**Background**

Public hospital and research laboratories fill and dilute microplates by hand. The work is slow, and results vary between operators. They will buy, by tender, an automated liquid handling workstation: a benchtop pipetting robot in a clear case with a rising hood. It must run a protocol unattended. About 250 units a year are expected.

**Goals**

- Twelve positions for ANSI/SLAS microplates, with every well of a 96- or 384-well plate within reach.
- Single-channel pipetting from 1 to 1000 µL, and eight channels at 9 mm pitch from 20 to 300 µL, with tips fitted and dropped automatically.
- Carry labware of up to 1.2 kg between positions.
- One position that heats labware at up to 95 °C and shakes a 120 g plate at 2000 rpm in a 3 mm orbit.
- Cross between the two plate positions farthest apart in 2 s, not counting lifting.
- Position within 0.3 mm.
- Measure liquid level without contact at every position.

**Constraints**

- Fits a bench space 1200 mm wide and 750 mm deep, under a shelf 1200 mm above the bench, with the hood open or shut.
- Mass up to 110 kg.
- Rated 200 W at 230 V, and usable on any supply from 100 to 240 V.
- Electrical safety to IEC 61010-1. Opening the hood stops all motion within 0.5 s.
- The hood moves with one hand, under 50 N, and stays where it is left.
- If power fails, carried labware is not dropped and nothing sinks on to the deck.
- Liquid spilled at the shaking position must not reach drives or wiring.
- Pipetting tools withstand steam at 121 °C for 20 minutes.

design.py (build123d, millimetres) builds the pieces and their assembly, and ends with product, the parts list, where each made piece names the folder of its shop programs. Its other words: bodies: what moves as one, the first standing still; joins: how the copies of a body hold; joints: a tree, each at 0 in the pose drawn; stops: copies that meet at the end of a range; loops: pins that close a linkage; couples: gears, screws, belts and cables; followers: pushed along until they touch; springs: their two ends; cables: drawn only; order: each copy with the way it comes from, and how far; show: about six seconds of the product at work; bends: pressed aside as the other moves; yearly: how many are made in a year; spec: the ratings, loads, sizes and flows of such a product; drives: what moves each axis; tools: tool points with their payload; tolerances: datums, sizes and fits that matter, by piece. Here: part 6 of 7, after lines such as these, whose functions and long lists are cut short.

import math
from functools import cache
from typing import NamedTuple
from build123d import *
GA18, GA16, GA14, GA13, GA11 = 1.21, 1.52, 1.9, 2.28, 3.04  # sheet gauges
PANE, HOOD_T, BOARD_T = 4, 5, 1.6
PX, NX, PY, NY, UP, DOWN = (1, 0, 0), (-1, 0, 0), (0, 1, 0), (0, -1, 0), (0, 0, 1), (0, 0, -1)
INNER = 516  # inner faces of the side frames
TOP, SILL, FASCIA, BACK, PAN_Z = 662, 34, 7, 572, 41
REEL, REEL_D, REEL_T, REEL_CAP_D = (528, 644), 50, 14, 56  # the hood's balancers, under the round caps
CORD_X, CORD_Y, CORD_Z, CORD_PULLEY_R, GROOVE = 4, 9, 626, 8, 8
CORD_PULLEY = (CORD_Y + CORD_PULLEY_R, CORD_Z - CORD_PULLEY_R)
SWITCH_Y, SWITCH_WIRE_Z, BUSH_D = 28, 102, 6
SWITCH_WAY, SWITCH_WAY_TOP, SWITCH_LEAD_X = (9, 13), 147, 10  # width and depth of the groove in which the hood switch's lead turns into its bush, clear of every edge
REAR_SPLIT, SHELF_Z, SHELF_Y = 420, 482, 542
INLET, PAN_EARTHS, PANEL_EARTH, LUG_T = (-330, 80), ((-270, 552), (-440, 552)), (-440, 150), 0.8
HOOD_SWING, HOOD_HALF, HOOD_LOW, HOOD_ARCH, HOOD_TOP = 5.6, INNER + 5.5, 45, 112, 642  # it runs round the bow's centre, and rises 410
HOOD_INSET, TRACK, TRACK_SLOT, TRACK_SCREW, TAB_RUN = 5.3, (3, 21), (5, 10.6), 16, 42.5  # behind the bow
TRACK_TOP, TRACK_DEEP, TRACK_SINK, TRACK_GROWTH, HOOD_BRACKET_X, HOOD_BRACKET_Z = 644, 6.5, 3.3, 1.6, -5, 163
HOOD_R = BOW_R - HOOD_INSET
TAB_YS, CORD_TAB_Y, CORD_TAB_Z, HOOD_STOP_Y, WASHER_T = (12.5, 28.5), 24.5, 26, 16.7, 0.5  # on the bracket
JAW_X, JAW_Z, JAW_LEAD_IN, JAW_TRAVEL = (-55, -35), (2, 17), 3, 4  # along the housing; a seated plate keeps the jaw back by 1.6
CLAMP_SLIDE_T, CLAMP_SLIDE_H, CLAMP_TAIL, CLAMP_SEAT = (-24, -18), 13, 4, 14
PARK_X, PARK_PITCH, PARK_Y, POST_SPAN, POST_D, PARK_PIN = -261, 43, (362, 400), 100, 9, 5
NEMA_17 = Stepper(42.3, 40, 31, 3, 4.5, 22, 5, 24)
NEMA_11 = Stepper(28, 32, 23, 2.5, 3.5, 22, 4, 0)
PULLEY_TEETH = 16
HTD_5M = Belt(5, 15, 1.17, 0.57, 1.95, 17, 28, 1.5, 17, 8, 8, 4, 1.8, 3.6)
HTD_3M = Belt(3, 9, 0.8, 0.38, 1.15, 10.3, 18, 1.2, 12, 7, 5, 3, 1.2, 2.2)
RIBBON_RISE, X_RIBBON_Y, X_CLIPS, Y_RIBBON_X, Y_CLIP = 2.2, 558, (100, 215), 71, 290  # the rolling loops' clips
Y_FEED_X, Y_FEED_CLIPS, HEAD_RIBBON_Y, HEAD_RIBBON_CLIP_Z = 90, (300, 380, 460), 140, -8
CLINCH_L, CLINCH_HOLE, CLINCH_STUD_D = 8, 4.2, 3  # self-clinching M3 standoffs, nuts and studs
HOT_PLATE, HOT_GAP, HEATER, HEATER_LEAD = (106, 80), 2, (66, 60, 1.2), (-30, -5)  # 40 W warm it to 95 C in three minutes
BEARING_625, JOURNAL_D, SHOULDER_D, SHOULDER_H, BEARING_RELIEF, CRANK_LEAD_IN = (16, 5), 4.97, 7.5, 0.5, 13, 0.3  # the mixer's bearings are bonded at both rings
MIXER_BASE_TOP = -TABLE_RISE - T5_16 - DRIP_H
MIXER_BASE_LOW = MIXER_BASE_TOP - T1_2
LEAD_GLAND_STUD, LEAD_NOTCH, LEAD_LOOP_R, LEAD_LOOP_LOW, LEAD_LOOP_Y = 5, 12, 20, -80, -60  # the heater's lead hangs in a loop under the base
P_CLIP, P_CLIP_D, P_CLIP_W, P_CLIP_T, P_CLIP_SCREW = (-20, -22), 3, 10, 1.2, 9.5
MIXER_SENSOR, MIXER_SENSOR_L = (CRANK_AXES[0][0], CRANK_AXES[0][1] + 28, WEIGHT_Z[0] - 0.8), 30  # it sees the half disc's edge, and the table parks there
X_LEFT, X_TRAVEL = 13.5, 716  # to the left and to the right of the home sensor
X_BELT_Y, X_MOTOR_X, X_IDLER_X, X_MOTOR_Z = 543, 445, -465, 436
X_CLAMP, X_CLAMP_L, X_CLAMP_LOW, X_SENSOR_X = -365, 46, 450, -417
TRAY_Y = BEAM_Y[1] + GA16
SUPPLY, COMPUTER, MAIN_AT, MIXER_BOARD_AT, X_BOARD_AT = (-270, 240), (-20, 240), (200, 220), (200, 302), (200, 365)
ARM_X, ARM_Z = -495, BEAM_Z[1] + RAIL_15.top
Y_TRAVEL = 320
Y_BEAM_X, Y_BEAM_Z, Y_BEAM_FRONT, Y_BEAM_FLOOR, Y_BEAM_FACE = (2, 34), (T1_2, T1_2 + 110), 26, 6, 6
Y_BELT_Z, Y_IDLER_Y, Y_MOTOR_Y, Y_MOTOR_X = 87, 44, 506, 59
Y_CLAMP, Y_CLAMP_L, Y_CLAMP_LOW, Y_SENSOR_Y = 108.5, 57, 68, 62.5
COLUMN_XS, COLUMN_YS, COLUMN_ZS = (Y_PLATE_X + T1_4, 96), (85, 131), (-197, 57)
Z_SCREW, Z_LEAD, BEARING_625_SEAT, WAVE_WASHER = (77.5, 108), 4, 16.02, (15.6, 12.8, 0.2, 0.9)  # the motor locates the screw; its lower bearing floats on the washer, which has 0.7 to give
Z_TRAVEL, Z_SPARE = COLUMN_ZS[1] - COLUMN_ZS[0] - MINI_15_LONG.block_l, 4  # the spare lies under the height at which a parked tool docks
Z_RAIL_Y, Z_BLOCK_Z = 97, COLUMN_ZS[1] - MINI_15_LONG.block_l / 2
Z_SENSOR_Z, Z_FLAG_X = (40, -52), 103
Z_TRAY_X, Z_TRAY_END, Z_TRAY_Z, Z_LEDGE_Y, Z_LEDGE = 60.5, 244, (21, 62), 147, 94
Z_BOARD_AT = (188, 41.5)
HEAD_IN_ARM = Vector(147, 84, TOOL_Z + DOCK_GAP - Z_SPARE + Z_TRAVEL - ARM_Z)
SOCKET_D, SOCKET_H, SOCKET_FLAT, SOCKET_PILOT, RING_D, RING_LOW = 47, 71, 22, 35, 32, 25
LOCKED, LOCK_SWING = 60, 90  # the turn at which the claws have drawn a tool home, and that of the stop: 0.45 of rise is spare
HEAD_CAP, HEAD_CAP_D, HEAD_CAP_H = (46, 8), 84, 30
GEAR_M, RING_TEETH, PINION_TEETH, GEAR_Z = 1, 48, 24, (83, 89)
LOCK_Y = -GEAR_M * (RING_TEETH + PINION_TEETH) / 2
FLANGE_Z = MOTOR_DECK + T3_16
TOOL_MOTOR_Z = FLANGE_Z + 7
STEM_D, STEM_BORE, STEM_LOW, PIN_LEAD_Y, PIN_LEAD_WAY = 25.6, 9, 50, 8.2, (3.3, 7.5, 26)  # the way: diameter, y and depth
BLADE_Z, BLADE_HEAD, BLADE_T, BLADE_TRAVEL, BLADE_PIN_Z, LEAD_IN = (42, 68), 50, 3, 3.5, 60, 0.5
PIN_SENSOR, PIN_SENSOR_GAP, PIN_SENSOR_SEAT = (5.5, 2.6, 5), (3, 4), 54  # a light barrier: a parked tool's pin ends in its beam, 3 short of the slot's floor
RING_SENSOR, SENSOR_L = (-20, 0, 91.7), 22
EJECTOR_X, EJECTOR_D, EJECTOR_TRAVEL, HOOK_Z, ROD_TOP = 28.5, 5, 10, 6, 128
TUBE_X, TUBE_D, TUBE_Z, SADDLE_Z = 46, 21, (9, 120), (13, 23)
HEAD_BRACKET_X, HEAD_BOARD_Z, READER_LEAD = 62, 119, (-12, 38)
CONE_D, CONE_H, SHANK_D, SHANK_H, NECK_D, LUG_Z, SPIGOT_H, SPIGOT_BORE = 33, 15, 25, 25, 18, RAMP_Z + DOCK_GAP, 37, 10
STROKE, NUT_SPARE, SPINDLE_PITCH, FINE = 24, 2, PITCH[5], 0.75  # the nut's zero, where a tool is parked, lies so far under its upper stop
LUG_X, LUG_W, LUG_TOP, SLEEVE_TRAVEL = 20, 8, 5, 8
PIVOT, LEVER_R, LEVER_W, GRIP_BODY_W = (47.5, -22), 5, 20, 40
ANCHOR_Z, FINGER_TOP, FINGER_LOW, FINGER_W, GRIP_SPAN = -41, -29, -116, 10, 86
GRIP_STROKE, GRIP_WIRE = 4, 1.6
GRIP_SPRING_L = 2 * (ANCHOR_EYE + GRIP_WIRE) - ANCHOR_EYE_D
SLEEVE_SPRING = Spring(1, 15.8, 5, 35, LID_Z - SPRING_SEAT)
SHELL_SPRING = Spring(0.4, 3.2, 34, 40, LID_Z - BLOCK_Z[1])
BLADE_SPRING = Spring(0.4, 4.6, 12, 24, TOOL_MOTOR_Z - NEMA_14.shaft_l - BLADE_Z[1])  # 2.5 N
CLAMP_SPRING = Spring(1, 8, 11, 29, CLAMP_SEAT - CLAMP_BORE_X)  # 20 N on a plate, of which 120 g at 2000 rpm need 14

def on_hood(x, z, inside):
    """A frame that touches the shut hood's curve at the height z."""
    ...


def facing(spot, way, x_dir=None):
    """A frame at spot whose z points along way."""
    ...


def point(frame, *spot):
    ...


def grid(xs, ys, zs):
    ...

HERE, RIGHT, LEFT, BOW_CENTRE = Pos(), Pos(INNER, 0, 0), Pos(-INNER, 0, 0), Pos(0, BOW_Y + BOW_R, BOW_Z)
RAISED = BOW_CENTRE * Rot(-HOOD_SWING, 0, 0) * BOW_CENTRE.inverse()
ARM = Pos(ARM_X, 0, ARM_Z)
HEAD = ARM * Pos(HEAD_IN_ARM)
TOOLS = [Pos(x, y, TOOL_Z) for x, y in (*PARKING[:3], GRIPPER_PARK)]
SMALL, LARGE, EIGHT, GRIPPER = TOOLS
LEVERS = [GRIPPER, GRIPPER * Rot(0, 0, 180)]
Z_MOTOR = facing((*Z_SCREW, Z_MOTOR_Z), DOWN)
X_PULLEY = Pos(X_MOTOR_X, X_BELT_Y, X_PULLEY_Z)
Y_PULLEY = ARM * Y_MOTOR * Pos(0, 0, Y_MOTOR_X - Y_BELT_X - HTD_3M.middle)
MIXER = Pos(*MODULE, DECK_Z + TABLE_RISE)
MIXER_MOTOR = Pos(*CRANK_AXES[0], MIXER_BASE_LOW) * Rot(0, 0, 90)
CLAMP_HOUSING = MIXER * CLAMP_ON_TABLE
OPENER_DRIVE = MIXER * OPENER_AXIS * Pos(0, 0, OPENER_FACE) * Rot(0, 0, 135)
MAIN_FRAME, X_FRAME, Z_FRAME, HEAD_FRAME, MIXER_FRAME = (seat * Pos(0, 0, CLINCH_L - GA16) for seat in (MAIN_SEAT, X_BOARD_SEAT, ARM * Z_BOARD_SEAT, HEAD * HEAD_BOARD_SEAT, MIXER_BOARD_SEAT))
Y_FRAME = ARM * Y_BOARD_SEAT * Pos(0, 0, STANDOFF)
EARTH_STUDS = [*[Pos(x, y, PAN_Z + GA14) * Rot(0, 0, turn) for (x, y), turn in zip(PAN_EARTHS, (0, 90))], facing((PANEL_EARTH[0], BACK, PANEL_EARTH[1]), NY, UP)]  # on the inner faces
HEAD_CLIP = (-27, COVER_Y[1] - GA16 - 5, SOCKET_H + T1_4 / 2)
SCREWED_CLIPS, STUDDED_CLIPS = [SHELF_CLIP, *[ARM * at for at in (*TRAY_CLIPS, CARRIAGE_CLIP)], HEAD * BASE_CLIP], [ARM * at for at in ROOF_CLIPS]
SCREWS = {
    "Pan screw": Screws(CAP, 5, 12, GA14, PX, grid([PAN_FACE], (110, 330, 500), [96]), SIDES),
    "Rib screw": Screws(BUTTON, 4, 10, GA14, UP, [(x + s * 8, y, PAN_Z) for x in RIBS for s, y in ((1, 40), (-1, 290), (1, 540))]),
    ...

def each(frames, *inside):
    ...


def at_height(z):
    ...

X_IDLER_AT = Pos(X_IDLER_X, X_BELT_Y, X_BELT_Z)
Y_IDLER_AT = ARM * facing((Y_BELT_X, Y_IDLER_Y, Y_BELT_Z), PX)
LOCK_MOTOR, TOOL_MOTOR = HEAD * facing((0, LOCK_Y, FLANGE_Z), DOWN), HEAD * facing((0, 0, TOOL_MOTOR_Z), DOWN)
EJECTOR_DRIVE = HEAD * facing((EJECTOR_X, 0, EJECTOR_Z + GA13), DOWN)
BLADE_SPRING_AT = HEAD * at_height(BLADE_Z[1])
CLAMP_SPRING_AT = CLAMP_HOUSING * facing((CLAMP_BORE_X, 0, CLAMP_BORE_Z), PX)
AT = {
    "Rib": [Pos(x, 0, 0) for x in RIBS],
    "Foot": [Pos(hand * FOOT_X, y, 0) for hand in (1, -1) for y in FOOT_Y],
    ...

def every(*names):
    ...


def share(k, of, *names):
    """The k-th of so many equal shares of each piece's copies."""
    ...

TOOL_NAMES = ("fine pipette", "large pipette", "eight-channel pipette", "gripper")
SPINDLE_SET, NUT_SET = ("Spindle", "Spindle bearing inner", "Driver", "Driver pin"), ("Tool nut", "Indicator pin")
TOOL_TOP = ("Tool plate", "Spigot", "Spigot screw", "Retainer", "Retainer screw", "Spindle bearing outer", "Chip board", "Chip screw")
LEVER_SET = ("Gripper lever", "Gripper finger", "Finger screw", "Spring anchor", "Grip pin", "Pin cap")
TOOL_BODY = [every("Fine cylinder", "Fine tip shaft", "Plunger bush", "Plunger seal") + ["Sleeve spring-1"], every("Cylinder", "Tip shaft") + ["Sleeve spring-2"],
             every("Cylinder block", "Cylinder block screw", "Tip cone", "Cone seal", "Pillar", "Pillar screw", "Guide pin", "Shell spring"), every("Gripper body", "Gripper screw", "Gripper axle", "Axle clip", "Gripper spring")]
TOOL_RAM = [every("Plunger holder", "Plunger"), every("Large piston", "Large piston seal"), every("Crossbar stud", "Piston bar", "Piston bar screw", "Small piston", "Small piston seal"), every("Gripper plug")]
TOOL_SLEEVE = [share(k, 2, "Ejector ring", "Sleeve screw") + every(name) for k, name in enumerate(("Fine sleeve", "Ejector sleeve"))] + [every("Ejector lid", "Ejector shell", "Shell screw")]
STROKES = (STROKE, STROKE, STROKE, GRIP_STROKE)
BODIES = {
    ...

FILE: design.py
    "ejector": every("Ejector plunger", "Ejector rod", "Ejector hook", "Hook screw"),
    **{tool: share(k, 4, *TOOL_TOP) + TOOL_BODY[k] for k, tool in enumerate(TOOL_NAMES)},
    **{f"{tool} spindle": share(k, 4, *SPINDLE_SET) for k, tool in enumerate(TOOL_NAMES)},
    **{f"{tool} nut": share(k, 4, *NUT_SET) + TOOL_RAM[k] for k, tool in enumerate(TOOL_NAMES)},
    **{f"{tool} sleeve": copies for tool, copies in zip(TOOL_NAMES, TOOL_SLEEVE)},
    "rear finger": share(0, 2, *LEVER_SET), "front finger": share(1, 2, *LEVER_SET),
}


def joined(how, firsts, seconds):
    """Pairs the copies off; a single partner takes them all."""
    firsts, seconds = every(firsts), every(seconds)
    return [[copy, seconds[k * len(seconds) // len(firsts)], how] for k, copy in enumerate(firsts)]


JOINS = [
    ["Waste tub-1", "Base pan-1", "rests"], ["Tub ring-1", "Waste tub-1", "rests"], ["Reagent tray-1", "Right deck-1", "rests"], *joined("rests", "Tip box", "Left deck"),
    ["Rack half-1", "Rack half-2", "weld"], *joined("rests", "Rack half", "Left deck"), ["Mains inlet-1", "Base pan-1", "snap"],
    *[[f"{copy}-{k + 1}", f"{hand} {on}-1", "glue"] for k, hand in enumerate(("Right", "Left")) for copy, on in (("Side window", "side frame"), ("Side window", "skirt"), ("Side window", "rear column"))],  # by silicone round their edges
    ["Column cap-1", "Right rear column-1", "snap"], ["Column cap-2", "Left rear column-1", "snap"], ["Partition-1", "Base pan-1", "weld"],
    *[join for pin, seat in (("X block dowel", "X carriage"), ("Y beam dowel", "X carriage"), ("Head dowel", "Z slide"), ("Socket dowel", "Socket"), ("Key pin", "Socket"), ("Blade pin", "Blade hub")) for join in joined("press", pin, seat)],
    ["Pane tape-1", "Crossbar-1", "glue"], ["Top pane-1", "Pane tape-1", "glue"],
    *[[nut, sheet, "press"] for nut, sheet in zip(every("Clip clinch nut"), every("Ribbon shelf", "Z board tray", "Z board tray"))], *joined("press", "Clip stud", "Arm cover"),
    ["Hood switch-1", "Right side frame-1", "glue"], ["Hood magnet-1", "Right hood bracket-1", "glue"], ["Head cap-1", "Head cover-1", "weld"], *joined("glue", "Proximity sensor", "Eccentric ring"),
    ["Pin sensor-1", "Eccentric ring-1", "glue"], ["Module heater-1", "Module plate-1", "glue"], *joined("glue", "Guide pin", "Cylinder block"),
    *joined("glue", "Table bearing outer", "Mixer table"), *joined("glue", "Base bearing outer", "Mixer base"), *joined("glue", "Base bearing inner", "Idler crank"),
    *[[ring, crank, "glue"] for ring, crank in zip(every("Table bearing inner"), every("Mixer crank", "Idler crank"))],
    ["Drain pipe-1", "Drip tray-1", "glue"], ["Drain grommet-1", "Base pan-1", "snap"], ["Opener bush-1", "Drip tray-1", "press"],
    *joined("glue", "Spindle bearing inner", "Spindle"), *joined("press", "Driver pin", "Driver"), *joined("press", "Driver pin", "Spindle"),
    ["Z bearing inner-1", "Z lead screw-1", "glue"], ["Level sensor-1", "Sensor clamp-1", "clamp"],
    *joined("glue", "Spindle bearing outer", "Retainer"), *joined("glue", "Indicator pin", "Tool nut"), *joined("glue", "Ring pin", "Bayonet ring"), ["Ring stop pin-1", "Bayonet ring-1", "glue"], ["Plunger-1", "Plunger holder-1", "glue"],
    *joined("glue", "Tip shaft", "Cylinder"), *joined("glue", "Fine tip shaft", "Fine cylinder"), *joined("glue", "Tip cone", "Cylinder block"),  # the retaining compound seals them too
    *[[copy, sheet, "press"] for k, sheet in enumerate(every("Electronics tray", "Electronics tray", "Z board tray", "Head bracket", "Electronics tray")) for copy in share(k, 5, "Clinch standoff")],
    *[[copy, "Ribbon shelf-1" if k < 3 else "Z board tray-1", "press"] for k, copy in enumerate(every("Clinch nut"))],
    *[[bush, wall, "press"] for bush, wall in zip(every("Lead bush"), every("Right side plate", "Head base", "Y beam", "Y beam", "Right side plate"))],  # pushed in, they hold by their ribs
    *joined("press", "Reader leaf", "Chip reader"), *joined("glue", "Spring anchor", "Gripper lever"), *joined("glue", "Grip pin", "Gripper finger"), *joined("press", "Pin cap", "Grip pin"),
]


def joint(name, kind, on, moves, frame, axis, *span, **more):
    return {"name": name, "type": kind, "on": on, "moves": moves, "at": point(frame, 0, 0, 0), "axis": axis, **({"range": span} if span else {}), **more}


TABLE_PINS = each(AT["Table bearing inner"], at_height(BEARING_625[1] / 2))
LEVER_SWING = round(math.degrees(GRIP_STROKE / (PIVOT[0] - 3)), 1)
JOINTS = [
    joint("x", "slide", "frame", "arm", AT["X block"][0], PX, -X_LEFT, X_TRAVEL),
    joint("x motor", "hinge", "frame", "x rotor", X_PULLEY, UP), joint("x idler", "hinge", "frame", "x idler", X_IDLER_AT, UP),
    joint("y", "slide", "arm", "column", AT["Y block"][0], PY, 0, Y_TRAVEL),
    joint("y motor", "hinge", "arm", "y rotor", Y_PULLEY, PX), joint("y idler", "hinge", "arm", "y idler", Y_IDLER_AT, PX),
    joint("z", "slide", "column", "head", ARM * Pos(COLUMN_XS[1], Z_RAIL_Y, Z_BLOCK_Z), UP, -Z_TRAVEL, 0),
    joint("z screw", "hinge", "column", "z screw", ARM * Z_MOTOR, UP),
    joint("tool drive", "hinge", "head", "tool rotor", TOOL_MOTOR, UP), joint("blade", "slide", "tool rotor", "blade", HEAD * at_height(BLADE_PIN_Z), UP, 0, BLADE_TRAVEL),
    joint("lock", "hinge", "head", "bayonet", HEAD * at_height(SOCKET_H), UP, 0, LOCK_SWING), joint("lock motor", "hinge", "head", "pinion", LOCK_MOTOR, UP),
    joint("ejector", "slide", "head", "ejector", EJECTOR_DRIVE, UP, -EJECTOR_TRAVEL, 0),
    joint("mixer", "hinge", "frame", "mixer crank", MIXER * MIXER_MOTOR, UP), joint("mixer table", "hinge", "mixer crank", "mixer table", TABLE_PINS[0], UP),
    *[joint(f"idler crank {k + 1}", "hinge", "frame", f"idler crank {k + 1}", at * at_height(MIXER_BASE_TOP - BEARING_625[1]), UP) for k, at in enumerate(AT["Idler crank"])],
    joint("module clamp", "slide", "mixer table", "clamp jaw", CLAMP_HOUSING * Pos(CLAMP_SLIDE_T[0], 0, CLAMP_SLIDE_H / 2), tuple(Plane(CLAMP_HOUSING).x_dir), 0, JAW_TRAVEL),
    joint("clamp opener", "slide", "frame", "clamp opener", OPENER_DRIVE, UP, 0, EJECTOR_TRAVEL),
    *[joint(tool, "slide", "frame", tool, at, UP, 0, PARK_PIN, lifts_off=True) for tool, at in zip(TOOL_NAMES, TOOLS)],
    *[joint(f"{tool} spindle", "hinge", tool, f"{tool} spindle", at * at_height(SPIGOT_H), UP, -360 * NUT_SPARE / SPINDLE_PITCH, 360 * stroke / SPINDLE_PITCH) for tool, at, stroke in zip(TOOL_NAMES, TOOLS, STROKES)],
    *[joint(f"{tool} nut", "slide", tool, f"{tool} nut", at, UP, -stroke, NUT_SPARE) for tool, at, stroke in zip(TOOL_NAMES, TOOLS, STROKES)],
    *[joint(f"{tool} sleeve", "slide", tool, f"{tool} sleeve", at, UP, -SLEEVE_TRAVEL, 0) for tool, at in zip(TOOL_NAMES[:3], TOOLS)],
    *[joint(name, "hinge", "gripper", name, at * Pos(0, *PIVOT), axis, 0, LEVER_SWING) for name, at, axis in zip(("rear finger", "front finger"), LEVERS, (PX, NX))],
    # the hood slides in curved tracks: a turn about the centre of their arc
    joint("hood", "hinge", "frame", "hood", BOW_CENTRE, PX, 0, HOOD_SWING, holds_by=["Balancer drum-1", "Balancer case-1"]),
    *[joint(name, "hinge", "frame", name, at, PX) for name, at in zip(("right balancer", "left balancer"), AT["Balancer drum"])],
]


def stop(name, at, *between):
    return {"joint": name, "at": at, "between": between}


STROKE_ENDS = [("Plunger holder-1", "Fine cylinder-1"), ("Large piston-1", "Cylinder-1"), ("Piston bar-1", "Cylinder block-1"), ("Gripper plug-1", "Gripper body-1")]
SLEEVE_ENDS = [("Ejector ring-1", "Fine cylinder-1"), ("Ejector ring-2", "Cylinder-1"), ("Ejector lid-1", "Guide pin-1")]
STOPS = [
    stop("hood", HOOD_SWING, "Hood-1", "Right hood track-1"), stop("hood", 0, "Right hood bracket-1", "Hood buffer-1"),
    stop("x", -X_LEFT, "X block-1", "X buffer-1"), stop("x", X_TRAVEL, "X block-2", "X buffer-3"),
    stop("y", 0, "Y block-1", "Y buffer-1"), stop("y", Y_TRAVEL, "Y block-2", "Y buffer-2"),
    stop("z", 0, "Z block-1", "Z motor plate-1"), stop("z", -Z_TRAVEL, "Z block-1", "Column foot-1"),
    *[stop(tool, 0, *rest) for tool, rest in zip(TOOL_NAMES, (*[(f"Tool plate-{k + 1}", f"Parking post-{k + 1}") for k in range(3)], ("Gripper finger-1", "Gripper holder-1")))],
    *[stop("ejector", at, "Ejector plunger-1", "Ejector drive-1") for at in (0, -EJECTOR_TRAVEL)],
    *[stop("lock", at, "Ring stop pin-1", "Motor deck-1") for at in (0, LOCK_SWING)],
    stop("blade", 0, "Blade-1", "Blade pin-1"), stop("blade", BLADE_TRAVEL, "Blade-1", "Blade hub-1"),
    *[stop("module clamp", at, "Clamp slide-1", "Clamp housing-1") for at in (0, JAW_TRAVEL)],
    *[stop("clamp opener", at, "Opener plunger-1", "Opener drive-1") for at in (0, EJECTOR_TRAVEL)],
    *[s for k, tool in enumerate(TOOL_NAMES) for s in (stop(f"{tool} nut", NUT_SPARE, f"Tool nut-{k + 1}", f"Retainer-{k + 1}"), stop(f"{tool} nut", -STROKES[k], *STROKE_ENDS[k]))],
    *[s for k, ends in enumerate(SLEEVE_ENDS) for s in (stop(f"{TOOL_NAMES[k]} sleeve", 0, ends[0], f"Tool plate-{k + 1}"), stop(f"{TOOL_NAMES[k]} sleeve", -SLEEVE_TRAVEL, *ends))],
]

COUPLES = [
    *[c for axis, belt, toothed in (("X", HTD_5M, "X belt clamp-1"), ("Y", HTD_3M, "Y clamp cap-1")) for name in [axis.lower()] for c in (
        {"follows": f"{name} motor", "drive": name, "between": [f"{axis} pulley-1", toothed], "belt": f"{axis} belt-1", "ratio": 360 / (PULLEY_TEETH * belt.pitch)},
        {"follows": f"{name} idler", "drive": f"{name} motor", "between": [f"{axis} idler-1", f"{axis} pulley-1"], "belt": f"{axis} belt-1"})],
    {"follows": "z screw", "drive": "z", "ratio": -360 / Z_LEAD, "between": ["Z lead screw-1", "Z nut-1"], "unit": True},
    {"follows": "lock motor", "drive": "lock", "ratio": -RING_TEETH / PINION_TEETH, "between": ["Lock pinion-1", "Bayonet ring-1"]},
    *[{"follows": f"{tool} nut", "drive": f"{tool} spindle", "ratio": -SPINDLE_PITCH / 360, "between": share(k, 4, "Tool nut", "Spindle")} for k, tool in enumerate(TOOL_NAMES)],
    *[{"follows": f"{hand} balancer", "drive": "hood", "ratio": (HOOD_R - HOOD_T - CORD_TAB_Y) / (REEL[1] - CORD_Z), "cable": True} for hand in ("right", "left")],
]


def sprung(copy, first, second, frame, length):
    return {"copy": copy, "from": [first, point(frame, 0, 0, 0)], "to": [second, point(frame, 0, 0, length)]}


SPRINGS = [
    *[sprung(copy, tool, f"{tool} sleeve", at, SLEEVE_SPRING.fitted) for copy, tool, at in zip(every("Sleeve spring"), TOOL_NAMES, AT["Sleeve spring"])],
    *[sprung(copy, TOOL_NAMES[2], f"{TOOL_NAMES[2]} sleeve", at, SHELL_SPRING.fitted) for copy, at in zip(every("Shell spring"), AT["Shell spring"])],
    sprung("Gripper spring-1", "front finger", "rear finger", GRIPPER * facing((0, -GRIP_SPRING_L / 2, ANCHOR_Z), PY), GRIP_SPRING_L),
    sprung("Blade spring-1", "blade", "tool rotor", BLADE_SPRING_AT, BLADE_SPRING.fitted), sprung("Clamp spring-1", "clamp jaw", "mixer table", CLAMP_SPRING_AT, CLAMP_SPRING.fitted),
]

DRIVES = [
    {"joint": "x", "by": ["X motor-1", "X rotor-1"], "rated": 100, "peak": 145, "speed": 400},
    {"joint": "y", "by": ["Y motor-1", "Y rotor-1"], "rated": 38, "peak": 54, "speed": 300},
    {"joint": "z", "by": ["Z motor-1", "Z lead screw-1"], "rated": 100, "peak": 200, "speed": 120},
    {"joint": "tool drive", "by": ["Tool motor-1", "Tool rotor-1"], "rated": 0.12, "peak": 0.18, "speed": 7200},
    {"joint": "lock", "by": ["Lock motor-1", "Lock shaft-1"], "rated": 0.5, "peak": 0.6, "speed": 90},
    {"joint": "ejector", "by": ["Ejector drive-1", "Ejector plunger-1"], "rated": 50, "peak": 50, "speed": 10},
    {"joint": "mixer", "by": ["Mixer motor-1", "Mixer rotor-1"], "rated": 0.08, "peak": 0.3, "speed": 12000},
    {"joint": "clamp opener", "by": ["Opener drive-1", "Opener plunger-1"], "rated": 80, "peak": 100, "speed": 3},
]


def leg(body, frame, *spots):
    return [(body, Vector(point(frame, *spot))) for spot in spots]


def cable(d, finish, *legs):
    """Straight runs between these points, each corner rounded off."""
    way = [stop for part in legs for stop in part]
    runs = [b - a for (_, a), (_, b) in zip(way, way[1:])]
    through = [(*way[0], runs[0])]
    for (body, corner), before, after in zip(way[1:], runs, runs[1:]):
        reach = min(0.45 * before.length, 0.45 * after.length, 25)
        through += [(body, corner - before.normalized() * reach, before), (body, corner + after.normalized() * reach, after)]
    through.append((*way[-1], runs[-1]))
    return {"d": d, "finish": finish, "through": [[body, [round(v, 2) for v in spot], [round(v, 3) for v in run.normalized()]] for body, spot, run in through]}


def ribbon(*legs):
    """Eight cores side by side; each leg comes with the way that the ribbon's width lies there."""
    return [cable(CORE, RIBBON, *[[(body, spot + Vector(width) * CORE * (k - 3.5)) for body, spot in part] for part, width in legs]) for k in range(8)]


def rolling(before, after):
    """One ribbon of two clipped stretches; between them it rolls freely."""
    return [{**a, "through": a["through"] + b["through"]} for a, b in zip(before, after)]


def fixed(*spots):
    return leg("frame", HERE, *spots)


def plugged(body, frame, x, y, rise=12):
    """From a plug on a board, straight up from its face."""
    return leg(body, frame, (x, y, BOARD_T), (x, y, BOARD_T + rise))


def to_mixer_board(plug, x, z):
    """From under the deck, up behind the wall."""
    return fixed((x, 470, 76), (x - 6, 535, 104), (x - 8, 556, 150), (x - 70, 558, z)) + plugged("frame", MIXER_FRAME, *MIXER_PLUGS[plug], 18)[::-1]


def terminal(k):
    """From the k-th screw of the supply: live, neutral, earth, three of 0 V and three of 24 V."""
    return fixed(*[(SUPPLY[0] - 99, TRAY_Y + y, SUPPLY[1] + 9.5 * (k - 4)) for y in (20, 32)])


def crimped(k):
    return leg("frame", EARTH_STUDS[k], (-14, 0, 1.6), (-22, 0, 1.6), (-30, 0, 5))


RIBBON, CORE, LEAD = "#d9a79a plastic", 1.3, "black rubber"
BUS_RISE = 21  # a mated Micro-Fit plug stands 17.6 high, and the ribbon turns above it
AXIS_PLUGS = {"in": (-36, 0), "out": (36, 0), "motor": (12, -10), "sensor": (-12, -10)}
MIXER_CIRCUIT_Y = -13  # the mixer board has the axis board's circuit, and the heater's switch and the opener's bridges beside it
MIXER_PLUGS = {**{name: (x, y + MIXER_CIRCUIT_Y) for name, (x, y) in AXIS_PLUGS.items()}, "feed": (34, 12), "heater": (6, 12), "opener": (6, 26)}
MAIN_PLUGS = {"supply": (46, 22), "computer": (46, -6), "usb": (30, -28), "hood": (-40, -26), "bus": (-36, 20)}
HEAD_PLUGS = {"in": (38, 0), "tool motor": (24, 22), "ejector": (8, 22), "level": (-8, 22), "lock": (-24, 22), "pin": (18, -22), "ring": (1, -22), "chip": (-18, -22)}
Z_BUS_X, Z_OUT_Y = Z_TRAY_X + CLINCH_L + BOARD_T + BUS_RISE, Z_BOARD_AT[0] - AXIS_PLUGS["out"][0]
Y_FEED_Y, Y_LOOP_Y, Y_DROP_Y, HEAD_LOOP_Z = (535, Y_CLIP - 28), Y_CLIP + 20, Z_LEDGE_Y - 10.5, -135
INLET_Y, X_RIBBON_Z, Y_RIBBON_Z = BACK - 24, SHELF_Z + GA16 + RIBBON_RISE, (Y_BEAM_Z[1] - RIBBON_RISE, Z_LEDGE + RIBBON_RISE)

# Electrics but for the ribbons.
# Mains: 100 to 240 V, 2.5 A, from the fused and switched inlet to the supply by brown and blue; earth to its own stud in the pan and to the supply, and from a second stud to the lower rear panel.
# 24 V, 8.3 A from the supply to the main board, which feeds the computer (1 A) and, through two hood relays in series, a precharge resistor and a fuse, the motor rail (4.5 A at most).
# A second pair of wires takes 24 V to the mixer board, which switches the heater (1.7 A) behind a fuse and reads its thermistor, by a four-core lead; a thermal fuse lies in the heater. The computer pauses the heater while the motors draw their full current.
# Logic 24 V (0.4 A) bypasses the relays; each board makes its own 5 V. Each of the hood switch's two contacts feeds one relay, by a four-core lead, and the main board's controller reads both.
# Opening the hood brakes the axes and cuts all drives 0.2 s later. The relays close again only on the computer's command, with the hood shut and neither found welded; then the axes are homed.
# One eight-way ribbon (two of motor 24 V, logic 24 V, three of 0 V, RS-485 A and B) runs main board - mixer board - X board - Y board - Z board - head board.
# X, Y, Z and mixer motor: a microstepping chopper on their own board, by a four-core lead. It regulates the current: X 1.9 A and 2.8 A while it accelerates, Y 1.5 A, Z 1.7 A, mixer 1.2 A, half at rest.
# It reports a stall, and the board reads the motor rail and, by a four-core lead, its home sensor; Z has two, on one plug.
# Clamp opener: two H bridges (0.6 A) on the mixer board, by a four-core lead. It runs only with the table parked, holds the jaw open without current whenever the mixer is idle,
# and is drawn in against its stop before the mixer starts.
# Tool motor, ejector and lock motor: H bridges on the head board; pin, ring and level sensors and the chip reader: its inputs. No brakes, encoders or fans.
CABLES = [
    cable(2.4, "brown plastic", fixed((INLET[0] + 16, INLET_Y, 86), (INLET[0] + 16, 530, 92), (-395, 535, 98), (-414, 545, 135)), terminal(0)[::-1]),
    cable(2.4, "blue plastic", fixed((INLET[0] + 16, INLET_Y, 74), (INLET[0] + 16, 526, 80), (-400, 530, 90), (-420, 545, 135), (-400, 552, 200)), terminal(1)[::-1]),
    cable(2.4, "green plastic", fixed((INLET[0] + 8, INLET_Y, 80), (INLET[0] + 8, 532, 68), (INLET[0] + 24, 542, 48)), crimped(0)[::-1]),
    cable(2.4, "green plastic", crimped(1), fixed((PAN_EARTHS[1][0] - 20, 520, 70), (PAN_EARTHS[1][0] - 10, 545, 100)), crimped(2)[::-1]),
    cable(2.4, "green plastic", fixed((INLET[0], INLET_Y, 80), (INLET[0] - 6, 534, 78), (-405, 526, 82), (-427, 545, 135), (-404, 556, 212)), terminal(2)[::-1]),
    *[cable(2.4, finish, terminal(k), fixed((-345, 556, z - 20), (-250, 552, z), (90, 548, z), (135, 546, 270)), plugged("frame", MAIN_FRAME, MAIN_PLUGS["supply"][0], MAIN_PLUGS["supply"][1] + dy, 18)[::-1])
      for finish, k, z, dy in (("black plastic", 5, 314, -2.5), ("red plastic", 8, 320, 2.5))],
    cable(4, LEAD, plugged("frame", MAIN_FRAME, *MAIN_PLUGS["computer"], 18), fixed((120, 548, 214), (90, 540, 214), (COMPUTER[0] + 90, 540, 214))),
    cable(4, "grey rubber", plugged("frame", MAIN_FRAME, *MAIN_PLUGS["usb"], 18), fixed((130, 550, 190), (90, 540, 190), (COMPUTER[0] + 90, 540, 190))),
    cable(3, LEAD, leg("frame", RIGHT, *grid([3], [SWITCH_Y], (HOOD_BRACKET_Z - 13, HOOD_BRACKET_Z - 23)), *grid([SWITCH_LEAD_X], [SWITCH_Y], (SWITCH_WIRE_Z + 20, SWITCH_WIRE_Z))),
          fixed((470, SWITCH_Y, SWITCH_WIRE_Z), (450, 70, 100), (440, 480, 100), (380, 490, 100), (345, 535, 140)),
          plugged("frame", MAIN_FRAME, *MAIN_PLUGS["hood"], 18)[::-1]),
    *ribbon((plugged("frame", MAIN_FRAME, *MAIN_PLUGS["bus"], BUS_RISE), UP), (fixed((256, 547, 265)), PX), (plugged("frame", MIXER_FRAME, *MIXER_PLUGS["in"], BUS_RISE)[::-1], DOWN)),
    *ribbon((plugged("frame", MIXER_FRAME, *MIXER_PLUGS["out"], BUS_RISE), UP), (fixed((144, 556, 335)), NX), (plugged("frame", X_FRAME, *AXIS_PLUGS["in"], BUS_RISE)[::-1], DOWN)),
    *[cable(2.4, finish, terminal(k), fixed((-350, 562, z - 26), (-250, 558, z), (90, 542, z), (140, 540, z - 10)), plugged("frame", MIXER_FRAME, MIXER_PLUGS["feed"][0] + dx, MIXER_PLUGS["feed"][1], 18)[::-1])
      for finish, k, z, dx in (("black plastic", 4, 326, 2), ("red plastic", 7, 332, -2))],
    *[cable(d, LEAD, start, to_mixer_board(name, x, z))
      for name, d, x, z, start in (("sensor", 2.4, 360, 262, leg("frame", MIXER, *[(*MIXER_SENSOR[:2], MIXER_SENSOR[2] - MIXER_SENSOR_L - drop) for drop in (0, 14)])),
                                   ("motor", 3, 367, 276, leg("frame", MIXER * MIXER_MOTOR, *[(0, -NEMA_17.side / 2 - out, 4 - NEMA_17.length) for out in (3, 20)])),
                                   ("opener", 3, 381, 328, leg("frame", OPENER_DRIVE, *[(0, -NEMA_11.side / 2 - out, 4 - NEMA_11.length) for out in (3, 20)])))],
    # the heater's lead is a high-flex cable: the gland grips it on the table and the clip on the base, and between them it hangs free in a loop about 165 long
    *rolling([cable(P_CLIP_D, LEAD, leg("mixer table", MIXER, *[(*HEATER_LEAD, z) for z in (HOT_GAP - HEATER[2], LEAD_LOOP_LOW + LEAD_LOOP_R)]))],
             [cable(P_CLIP_D, LEAD, leg("frame", MIXER, (HEATER_LEAD[0], HEATER_LEAD[1] - LEAD_LOOP_R, LEAD_LOOP_LOW), (HEATER_LEAD[0], LEAD_LOOP_Y, LEAD_LOOP_LOW),
                                        *grid(P_CLIP[:1], (LEAD_LOOP_Y, 20), [MIXER_BASE_LOW - P_CLIP_T - P_CLIP_D / 2]), (HEATER_LEAD[0], 80, MIXER_BASE_LOW - 36)), to_mixer_board("heater", 374, 314))]),
    cable(4, LEAD, plugged("frame", X_FRAME, *AXIS_PLUGS["motor"], 18), fixed((232, 541, 394), (290, 530, 376), (360, 520, 350), (420, 494, 360), (X_MOTOR_X, 500, 364), (X_MOTOR_X, X_BELT_Y - 31.2, 364))),
    cable(2.4, LEAD, plugged("frame", X_FRAME, *AXIS_PLUGS["sensor"], 18), fixed((160, 541, 394), (-340, 530, 385), (X_SENSOR_X, 521, 420), (X_SENSOR_X, 521, X_CLAMP_LOW - 7.3))),
    *ribbon((plugged("frame", X_FRAME, *AXIS_PLUGS["out"], 24), DOWN), (fixed((300, 562, 400), (345, 564, 470), *[(x, X_RIBBON_Y, X_RIBBON_Z) for x in (326, X_CLIPS[0] + 30, X_CLIPS[0] - 30)]), PY),
            (leg("arm", ARM, (X_CLIPS[1] - 35, X_RIBBON_Y, X_RIBBON_Z - ARM_Z), *[(X_CLIPS[1] + x, X_RIBBON_Y, -RIBBON_RISE) for x in (-35, 35)], (246, 552, 16), (244, 510, 41)), PY), (plugged("arm", Y_FRAME, *AXIS_PLUGS["in"], BUS_RISE)[::-1], PY)),
    cable(3, LEAD, plugged("arm", Y_FRAME, *AXIS_PLUGS["motor"], 10), leg("arm", ARM, (135, 514, 32), (114, 524, 40), (110, 546, 78), (97, 544, 88), (95, Y_MOTOR_Y + 24.2, Y_BELT_Z))),
    cable(2.4, LEAD, plugged("arm", Y_FRAME, *AXIS_PLUGS["sensor"], 10),
          leg("arm", ARM, (160, 519, 30), (119, 520, 29), (117, 540, 60), (114, 548, 95), (98, 550, 114), (62, 547, 115), (47, 545, 108), (20, 545, 108), (12, 530, 108), (12, 88, 108), (20, 72, 108), (44, 72, 108), (51, 64, 100),
              (49, Y_SENSOR_Y - 2, 80), (44, Y_SENSOR_Y, Y_CLAMP_LOW + 5.7))),
    # the Y ribbon lies clipped flat under the roof, 7 above the Z motor's screws, and rolls down on to the column's ledge in a loop 210 long
    *rolling(ribbon((plugged("arm", Y_FRAME, *AXIS_PLUGS["out"], BUS_RISE) + leg("arm", ARM, (114, 503, 42), (108, Y_FEED_Y[0], 100), (108, Y_FEED_Y[0], Y_RIBBON_Z[0])), PY),
                    (leg("arm", ARM, *grid([Y_FEED_X], Y_FEED_Y, Y_RIBBON_Z[:1])), (-1, 1, 0)), (leg("arm", ARM, (Y_RIBBON_X, Y_FEED_Y[1], Y_RIBBON_Z[0])), (1, 1, 0)),
                    (leg("arm", ARM, (Y_RIBBON_X, Y_LOOP_Y, Y_RIBBON_Z[0])), PX)),
             ribbon((leg("column", ARM, *grid([Y_RIBBON_X], (Z_LEDGE_Y + 6, Y_DROP_Y), Y_RIBBON_Z[1:]), *grid([Y_RIBBON_X], [Y_DROP_Y], (88, 80))), PX),
                    (leg("column", ARM, (Z_BUS_X - 1, Z_OUT_Y - 2, 68)) + plugged("column", Z_FRAME, *AXIS_PLUGS["out"], BUS_RISE)[::-1], PY))),
    cable(3, LEAD, plugged("column", Z_FRAME, *AXIS_PLUGS["motor"], 14), leg("column", ARM, (84, 160, 58), (84, 159, 96), (81, 148, 105.8), (Z_SCREW[0], 140, 105.8), (Z_SCREW[0], Z_SCREW[1] + 24.2, 105.8))),
    cable(2.4, LEAD, plugged("column", Z_FRAME, *AXIS_PLUGS["sensor"], 14), leg("column", ARM, (88, 190, 59), (93.3, 172, 60), (93.4, 158, 64.5), (94, 146, 65), (98.5, 137, 65), (98, 133, Z_SENSOR_Z[0] + 8))),
    cable(2, LEAD, plugged("column", Z_FRAME, *AXIS_PLUGS["sensor"], 14), leg("column", ARM, (86, 188, 40), (91.5, 150, 52), (93, 133.6, 40), (93, 133.6, Z_SENSOR_Z[1] + 22), (98, 134.6, Z_SENSOR_Z[1] + 12), (98, 133, Z_SENSOR_Z[1] + 3))),
    # the head ribbon runs forward inside the tray and hangs close behind the column, its loop across the arm: at the end of Y it stays in front of carriage and wall
    *ribbon((plugged("column", Z_FRAME, *AXIS_PLUGS["in"], BUS_RISE) + leg("column", ARM, (Z_BUS_X, 170, 28)), UP), (leg("column", ARM, (Z_BUS_X, HEAD_RIBBON_Y, 28)), (0, -1, 1)),
            (leg("column", ARM, (Z_BUS_X, HEAD_RIBBON_Y, 12), *grid([Z_TRAY_X + GA16 + RIBBON_RISE], [HEAD_RIBBON_Y], (6, HEAD_LOOP_Z)))
             + leg("head", ARM, *grid([HEAD_IN_ARM.X + HEAD_CLIP[0]], [HEAD_RIBBON_Y], (HEAD_LOOP_Z, -70))), NY),
            (leg("head", HEAD, *[(HEAD_CLIP[0], HEAD_CLIP[1] + RIBBON_RISE, z) for z in (50, 95)]), PX),
            (leg("head", HEAD, (0, 51, 112), (55, 52.2, 119), (90, 52.2, 119)) + plugged("head", HEAD_FRAME, *HEAD_PLUGS["in"], BUS_RISE)[::-1], DOWN)),
    # these leads cross the head board's top edge inside the cap, drawn together toward its middle, clear of the cover's cut edge
    *[cable(d, LEAD, leg("head", HEAD, *start, (52, y, 158), (64, y, 160), (76, y, 154)), plugged("head", HEAD_FRAME, *HEAD_PLUGS[name], 9)[::-1])
      for name, d, start in (("tool motor", 2.4, [(0, 20.5, 134), (2, 32, 138), (30, 36, 150)]), ("ejector", 2.4, [(EJECTOR_X, 17, 172), (34, 27, 171), (48, 20, 166)]),
                             ("level", 2.4, [(TUBE_X + 4, 0, TUBE_Z[1]), (TUBE_X + 4, -2, 135)]), ("lock", 2, [(0, LOCK_Y, FLANGE_Z + 41), (3, LOCK_Y, 149), (30, -26, 151)])) for y in [HEAD_CAP[1] + 0.6 * (HEAD_PLUGS[name][0] - HEAD_CAP[1])]],
    *[cable(2, LEAD, leg("head", HEAD, *start, (50, side * 44, 100), (58, side * 52.3, 100), (76, side * 52.3, 100), (80, side * 44, 100)), plugged("head", HEAD_FRAME, *HEAD_PLUGS[name], 9)[::-1])
      for name, side, start in (("pin", 1, [(0, PIN_LEAD_WAY[1] - 0.4, PIN_SENSOR_SEAT), (0, PIN_LEAD_Y - 0.2, STEM_LOW + PIN_LEAD_WAY[2] - 6), (0, PIN_LEAD_Y - 0.2, TOOL_MOTOR_Z - 7), (0, PIN_LEAD_Y + 1.2, TOOL_MOTOR_Z - 4.2), (0, 14, TOOL_MOTOR_Z - 4.2), (0, 28, TOOL_MOTOR_Z - 4.2), (14, 38, 101)]),
                                ("ring", -1, [(*RING_SENSOR[:2], RING_SENSOR[2] + SENSOR_L), (-22, -4, 122), (-22, -42, 117), (0, -52, 106), (30, -52, 102)]),
                                ("chip", 1, [(*READER_LEAD, 19), (*READER_LEAD, 87), (-2, 42, 94)]))],

    *[cable(1.2, "white plastic", leg("hood", RAISED * side * on_hood(0, HOOD_BRACKET_Z, HOOD_INSET + HOOD_T), (hand * CORD_X, CORD_TAB_Y, CORD_TAB_Z + GA14)),
            leg("frame", side, *[(hand * CORD_X, y, z) for y, z in ((CORD_Y, CORD_PULLEY[1] - 4), (CORD_Y, CORD_PULLEY[1]), (CORD_PULLEY[0], CORD_Z), (CORD_PULLEY[0] + 8, CORD_Z), (REEL[0] - 30, CORD_Z))]),
            leg(body, side, (hand * CORD_X, REEL[0], CORD_Z))) for side, hand, body in ((RIGHT, 1, "right balancer"), (LEFT, -1, "left balancer"))],
]


def put(copies, way=UP, travel=30, **more):
    return [{"put": every(copies) if isinstance(copies, str) else copies, "from": way, "travel": travel, **more}]


def first(*copies):
    return [{"put": list(copies)}]


def laid(copies, how):
    return [{"put": [copy], "in_place": how} for copy in copies]


def driven(*sets, clear=1, **more):
    """Screws, by their set's name or as copies, each along its own axis."""
    steps = {}
    for copy in (copy for s in sets for copy in (every(s) if isinstance(s, str) else s)):
        name, k = copy.replace(", thread lock", "").rsplit("-", 1)
        steps.setdefault((name, tuple(round(v, 4) for v in Plane(AT[name][int(k) - 1]).z_dir)), []).append(copy)
    return [step for (name, way), copies in steps.items() for step in put(copies, way, SCREWS[name].length + clear, **more)]


def slipped(name):
    """Washers, spacers or nuts that all look one way."""
    return put(name, tuple(round(v, 4) for v in Plane(AT[name][0]).z_dir), 8)


def railed(screws, blocks, shift, covered):
    """A rail's screws, with the blocks pushed along for those that they cover."""
    halves = [screws[:len(screws) // 2], screws[len(screws) // 2:]]
    return driven(halves[1 - covered]) + driven(halves[covered], aside=dict.fromkeys(blocks, shift))


def group(name, steps, way=UP, travel=30, **more):
    return [{"group": name, "steps": steps}] + put([f"@{name}"], way, travel, **more)


def boarded(k, board, way):
    """Clinch standoffs go in from behind the sheet, then the board is screwed on."""
    return put(share(k, 5, "Clinch standoff"), tuple(-v for v in way), 10) + put([board], way, 10) + driven(share(k, 6, "Board screw"))


def clipped(k):
    """The k-th ribbon clip and its screw; in sheet, its clinch nut goes in first, from behind."""
    way = tuple(round(v, 4) for v in Plane(SCREWED_CLIPS[k]).z_dir)
    nut = every("Clip clinch nut")[k:k + 1]
    return (put(nut, tuple(-v for v in way), 8) if nut else []) + put([f"Ribbon clip-{k + 1}"], way, 10) + driven(share(k, 5, "Ribbon clip screw"))


def side_steps(k, hand, out, inward):
    own = lambda *names: share(k, 2, *names)
    post = (first(f"{hand} side frame-1") + put(f"{hand} hood track", inward) + driven(own("Track screw")) + put(own("Hood buffer"), inward)
            + put(own("Cord pulley"), inward) + driven(own("Cord pulley screw")) + (put("Hood switch", inward) if k == 0 else []))
    return (group(f"{hand.lower()} post", post, out) + (put("Left corner block", inward) if k else []) + driven(own("Frame screw", "Top rail screw"), clear=40)
            + put(f"{hand} skirt", out) + driven(own("Skirt screw")) + put(f"{hand} rear column", out)
            + driven(own("Rear column screw"), clear=40) + put(own("Balancer case", "Balancer drum"), out) + driven(own("Balancer screw")) + put(own("Column cap"), out) + put(own("Side window"), out)
            + put(f"{hand} gusset", inward) + driven(own("Gusset screw"), clear=40))


def tool_steps(k):
    own, pair = lambda *names: share(k, 4, *names), lambda *names: share(k, 2, *names)
    screw = (first(*own("Retainer")) + put(own("Spindle bearing outer", "Spindle bearing inner"), DOWN, 10) + put(own("Spindle"), DOWN, 15) + put(own("Driver"), UP, 10) + put(own("Driver pin"), NY, 10)
             + put(own("Tool nut"), DOWN, 35) + put(own("Indicator pin"), UP, 25))
    steps = (first(*own("Tool plate")) + put(own("Spigot")) + driven(own("Spigot screw")) + group(f"spindle {k + 1}", screw, UP, 50) + driven(own("Retainer screw")) + put(own("Chip board"), NX, 15)
             + driven(own("Chip screw")))
    if k < 2:
        ram, barrel, tube = ((first("Plunger holder-1") + put("Plunger", DOWN, 10), first("Fine cylinder-1") + group("fine tip", first("Fine tip shaft-1") + put("Plunger bush", UP, 5) + put("Plunger seal", UP, 4), DOWN, 20), "Fine sleeve"),
                             (first("Large piston-1") + put("Large piston seal", DOWN, 6), first("Cylinder-1") + put("Tip shaft", DOWN, 20), "Ejector sleeve"))[k]
        barrel += put(pair("Sleeve spring"), UP, 35) + put(pair("Ejector ring"), UP, 10) + put(tube, DOWN, 95) + driven(pair("Sleeve screw"))
        steps += group(f"piston {k + 1}", ram, DOWN, 8) + group(f"barrel {k + 1}", barrel, DOWN, 50)
    elif k == 2:
        pistons = first("Piston bar-1") + put("Small piston", DOWN, 8) + put("Small piston seal", DOWN, 6)
        steps += (put("Crossbar stud", DOWN, 8) + group("pistons", pistons, DOWN, 8) + put("Ejector lid", DOWN, 55) + put("Pillar", DOWN, 45) + driven("Pillar screw")
                  + group("cylinders", first("Cylinder block-1") + put("Tip cone", DOWN, 8) + put("Cone seal", DOWN, 8) + put("Guide pin", UP, 8) + put("Shell spring", UP, 30), DOWN, 45)
                  + driven("Cylinder block screw", "Piston bar screw") + put("Ejector shell", DOWN, 100) + driven("Shell screw"))
    else:
        steps += put("Gripper plug", DOWN, 8) + put("Gripper body", DOWN, 15) + driven("Gripper screw")
        steps += group("levers", first("Gripper lever-1") + put(["Gripper lever-2"], NY, 10), DOWN, 15) + put("Gripper axle", PX, 45)
        for j, (out, inward) in enumerate(((PY, NY), (NY, PY))):
            finger = first(*share(j, 2, "Gripper finger")) + put(share(j, 2, "Grip pin"), inward, 8) + put(share(j, 2, "Pin cap"), inward, 8)
            steps += put(share(j, 2, "Spring anchor"), out, 25) + group(f"finger {j + 1}", finger, out, 10) + driven(share(j, 2, "Finger screw"))
            steps += put(share(j, 2, "Axle clip"), inward, 8)
        steps += put("Gripper spring", DOWN, 20)  # hooked into one anchor, and drawn on to the other with a spring hook
    return group(TOOL_NAMES[k], steps, UP, 130)


Z_DRIVE_STEPS = first("Z motor-1", "Z lead screw-1", "Z nut-1") + put("Z motor plate", DOWN, 270) + put("Nut holder", DOWN, 250) + driven("Z nut screw")
COLUMN_STEPS = (
    first("Z column-1") + put(every("Z rail", "Z block"), PX) + railed(every("Z rail screw"), every("Z block"), (0, 0, -180), 1) + group("z drive", Z_DRIVE_STEPS, UP, 265) + driven("Z motor screw")
    + group("foot", first("Column foot-1") + put("Z wave washer", UP, 8) + put(every("Z bearing outer", "Z bearing inner"), UP, 8), DOWN, 10) + driven("Column cap screw")
    + put(share(1, 2, "Home sensor"), PX) + driven(share(1, 2, "Sensor screw"))
    + group("z board", first("Z board tray-1") + put(every("Clinch nut")[3:], NY, 8) + clipped(1) + clipped(2) + boarded(2, "Axis board-3", PX), PY) + driven("Z tray screw") + put("Z board cover", PX) + driven("Z board cover screw")
    + group("slide", first("Z slide-1") + put("Head dowel", DOWN, 8) + put("Z flag", PY) + driven("Z flag screw"), PX) + driven("Z block screw", "Nut arm screw"))
BLADE_STEPS = first("Blade hub-1") + put("Blade", DOWN, 20) + put("Blade pin", PX, 10) + put("Blade spring", UP, 35)
TOOL_DRIVE_STEPS = (first("Eccentric ring-1") + put("Pin sensor", DOWN, 8) + put("Proximity sensor", UP, 20)
                    + group("blade drive", first("Tool motor-1", "Tool rotor-1") + group("blade", BLADE_STEPS, DOWN, 25) + driven("Blade set screw"), UP, 65) + driven("Tool motor screw"))
HEAD_STEPS = (
    first("Head base-1") + put(["Lead bush-2"], UP, 8) + clipped(4)
    + group("socket", first("Socket-1") + put("Socket dowel", UP, 8) + put("Key pin", DOWN, 10), DOWN, 10) + driven("Socket screw")
    + group("ring", first("Bayonet ring-1") + put(every("Ring pin", "Ring stop pin"), UP, 8), UP, 55) + put("Deck post", UP, 8) + put("Sensor saddle", PX) + driven("Saddle screw")
    + group("lock drive", first("Motor deck-1") + put(every("Lock motor", "Lock shaft"), UP, 20) + driven("Lock motor screw") + put("Lock pinion", DOWN, 15) + driven("Pinion set screw"), UP, 20)
    + driven("Motor deck screw") + put("Ejector post", UP, 12) + group("tool drive", TOOL_DRIVE_STEPS, UP, 60) + driven("Flange screw")
    + group("ejector", first("Ejector plate-1") + put(every("Ejector drive", "Ejector plunger"), UP, 25) + driven("Ejector drive screw") + put("Ejector rod", DOWN, 8), UP, 140) + driven("Ejector plate screw")
    + put("Ejector hook", DOWN, 10) + driven("Hook screw") + put("Level sensor", DOWN, 115) + put("Sensor clamp", PX, 15) + driven("Sensor clamp screw")
    + group("reader", first("Reader bracket-1") + put(every("Chip reader", "Reader leaf"), PX, 10) + driven("Reader screw"), PY, 15) + driven("Reader bracket screw")
    + group("head board", first("Head bracket-1") + boarded(3, "Head board-1", PX), PX, 40) + driven("Head bracket screw"))
BOOM_STEPS = (
    first("Y beam-1") + put(every("Y rail", "Y block"), PX) + railed(every("Y rail screw"), every("Y block"), (0, 300, 0), 0) + put(every("Lead bush")[2:4], PX, 8)
    + [step for k, way in ((1, PY), (2, NY)) for step in group(f"y stop {k}", first(f"Y stop-{k}") + put([f"Y buffer-{k}"], way, 8), PX)] + driven("Y stop screw")
    + put(every("Y idler", "Y idler hub"), PX, 20) + driven("Y idler screw") + put(["Home sensor-2"], PX, 20) + driven(["Sensor screw-2"])
    + group("y carriage", first("Y carriage-1") + put("Y belt clamp", NX, 15) + driven("Y clamp screw") + put(["Home flag-2"], DOWN, 10) + driven(share(1, 2, "Flag screw")), PX) + driven("Y block screw")
    + group("column", COLUMN_STEPS, PX, 20) + driven("Column screw") + [{"group": "head", "steps": HEAD_STEPS}, {"put": ["@head"], "path": [(0, 0, -6), (40, 0, 0)]}] + driven("Head screw")
    + group("head cover", first("Head cover-1") + put("Head cap"), UP, 110) + driven("Head cover screw", "Head side screw"))
TRAY_STEPS = (first("Electronics tray-1") + put(every("Power supply", "Computer"), PY) + driven("Supply screw", "Computer screw") + boarded(0, "Main board-1", PY) + boarded(1, "Axis board-1", PY) + boarded(4, "Mixer board-1", PY))
DRIP_STEPS = (
    first("Drip tray-1") + put("Opener bush", UP, 15) + put("Drain pipe", DOWN, 8) + put("Opener spacer", DOWN, 5)
    + group("opener", first("Opener drive-1", "Opener plunger-1") + put("Opener pin", UP, 8), DOWN, 15) + driven("Opener screw"))
MIXER_STEPS = (
    first("Mixer base-1") + [step for k in (1, 0) for step in put(every("Base bearing outer")[k::2] + every("Base bearing inner")[k::2], UP, 12)]
    + put(every("Mixer motor", "Mixer rotor"), DOWN, 30) + driven("Mixer motor screw") + put("Mixer sensor", DOWN, 25) + put("Mixer sensor nut", UP, 10) + put("Mixer crank", UP, 15) + driven("Crank set screw") + put("Idler crank", UP, 15))
TABLE_STEPS = (
    first("Mixer table-1") + put(every("Table bearing outer", "Table bearing inner"), DOWN, 8) + put("Lead gland", DOWN, 8) + put("Module pin", UP, 10) + put("Module washer", UP, 5)
    + group("hot plate", first("Module plate-1") + put("Module heater", DOWN, 5)) + driven("Module screw") + put("Module stop") + driven("Module stop screw")
    + group("module clamp", first("Clamp housing-1") + group("clamp slide", first("Clamp slide-1") + put("Clamp spring", tuple(Plane(CLAMP_HOUSING).x_dir), 15), DOWN, 15) + put("Clamp jaw") + driven("Clamp jaw screw")) + driven("Housing screw"))
RIGHT_DECK_STEPS = (
    first("Right deck-1") + group("drip tray", DRIP_STEPS, DOWN, 5) + group("mixer drive", MIXER_STEPS, DOWN) + driven("Mixer base screw")
    + group("mixer table", TABLE_STEPS) + put("Lead clip", DOWN, 8) + driven("Lead clip screw"))
HOOD_STEPS = (
    put("Hood", UP, 30, turn={"at": point(BOW_CENTRE, 0, 0, 0), "axis": PX, "angle": -3}) + slipped("Handle post") + put("Handle", tuple(Plane(AT["Handle post"][0]).z_dir), 5) + slipped("Handle washer") + driven("Handle screw")
    + group("right hood bracket", first("Right hood bracket-1") + put("Hood magnet", PX), NX, INNER) + [{"put": ["Left hood bracket-1"], "path": [(14, 0, 0), (0, 0, -180), (INNER, 0, 0)]}] + slipped("Hood washer") + driven("Hood screw")
    + [{"put": share(k, 2, "Hood nut"), "path": [tuple(Plane(AT["Hood nut"][0]).z_dir * 8), (inward, 0, 0)]} for k, inward in enumerate((-INNER, INNER))])

ORDER = (
    first("Base pan-1") + put("Partition", UP, 90) + put("Drain grommet", UP, 8) + put("Rib", UP, 90) + driven("Rib screw") + put("Right side plate", PX) + put("Left side plate", NX) + driven("Pan screw") + put(["Lead bush-1"], NX, 8) + put(["Lead bush-5"], PX, 8) + put("Foot", DOWN, 25)
    + group("x beam", first("X beam-1") + put(every("X rail", "X block")) + railed(every("X rail screw"), every("X block"), (450, 0, 0), 0), UP, 280) + driven("Beam screw")
    + [{"put": share(0, 2, "X buffer"), "path": [(6, 0, 0), (0, 0, 60)]}] + put("Mains inlet", PY) + driven("Earth screw") + put(every("Earth lug")[:2], UP, 90) + slipped("Earth nut")
    + side_steps(0, "Right", PX, NX) + side_steps(1, "Left", NX, PX)
    + put(every("Left wall", "Right wall"), NY, 520) + driven("Wall screw") + driven("Wall foot screw", clear=40)
    + group("x stop", first("X stop-1") + put(share(1, 2, "X buffer"), NX, 8)) + driven("X stop screw")
    + group("x drive", first("X motor bracket-1") + put(every("X motor", "X rotor"), DOWN, 25) + driven("X motor screw") + slipped("X motor nut") + put("X pulley", UP, 20) + driven("X pulley screw"), PY, 70)
    + group("x idler", first("X idler bracket-1") + put(every("X idler", "X idler hub"), UP, 10) + driven("X idler screw") + slipped("X idler nut"), PY, 70) + driven("X bracket screw")
    + put(["Home sensor-1"], PY, 70) + driven(["Sensor screw-1"]) + laid(["X belt-1"], "wound")  # the endless belts are slipped over their slackened pulleys
    + group("tray", TRAY_STEPS, PY, 70) + driven("Tray screw", "Tray foot screw")
    + group("x carriage", first("X carriage-1") + put("Y beam dowel", UP, 10) + clipped(3) + put(every("X block dowel", "X belt clamp"), DOWN, 10) + driven("X clamp screw"), UP, 70) + driven("X block screw") + put(["Home flag-1"], PY, 60) + driven(share(0, 2, "Flag screw"))
    + group("boom", BOOM_STEPS, UP, 360) + driven("Y beam screw")
    + group("y drive", first("Y motor bracket-1") + put(every("Y motor", "Y rotor"), PX) + driven("Y motor screw") + put("Y pulley", NX, 25) + driven("Y pulley screw"), UP, 150) + driven("Y bracket screw")
    + laid(["Y belt-1"], "wound") + [{"put": ["Y clamp cap-1"], "path": [(0, 0, 3), (0, 100, 0), (200, 0, 0)]}] + driven("Y cap screw", clear=45)
    + put("Board standoff", UP, 10) + put(["Axis board-2"]) + driven(share(5, 6, "Board screw")) + put("Y board cover") + driven("Y board cover screw") + put("Root cover", UP, 150) + driven("Root cover screw")
    + group("arm cover", first("Arm cover-1") + put("Clip stud", UP, 10) + put(every("Ribbon clip")[5:], DOWN, 10) + slipped("Clip nut"), UP, 160) + driven("Roof screw")
    + put("Left deck", NY, 510) + [{"group": "right deck", "steps": RIGHT_DECK_STEPS}, {"put": ["@right deck"], "path": [(0, 0, 88), (0, -510, 0)]}] + driven("Deck screw")
    + put("Locator pin", UP, 10) + put(every("Thrust pin", "Thrust pin head"), UP, 10) + put(every("Parking post", "Rear parking post"), UP, 10) + put("Gripper holder") + driven("Holder screw", clear=40)
    + HOOD_STEPS + put("Crossbar") + driven("Crossbar screw") + put("Rear crossbar") + driven("Rear crossbar screw") + put("Pane tape") + put("Top pane") + slipped("Top pane washer") + driven("Top pane screw")
    + group("upper panel", first("Upper rear panel-1") + group("shelf", first("Ribbon shelf-1") + put(every("Clinch nut")[:3], NY) + clipped(0), NY) + driven("Shelf screw"), PY, 110) + driven("Upper panel screw")
    + group("lower panel", first("Lower rear panel-1") + driven("Panel earth screw") + put(["Earth lug-3"], NY, 8) + slipped("Panel earth nut"), PY) + driven("Lower panel screw")
    + [step for k in range(4) for step in tool_steps(k)]
    + put("Waste tub", UP, 90) + put("Tub ring") + put("Tip box") + put("Reagent tray") + [{"group": "rack", "steps": first("Rack half-1") + put(["Rack half-2"], UP, 110)}, {"put": ["@rack"], "path": [(0, 0, 80), (0, -510, 0)]}])


def over(x, y):
    """The axes' values that bring the tool axis over this place."""
    return {"x": x - HEAD.position.X, "y": y - HEAD.position.Y}


PICKED, TURNS, DOCKED = TOOL_NAMES[1], 360 * STROKE / SPINDLE_PITCH, Z_SPARE - Z_TRAVEL
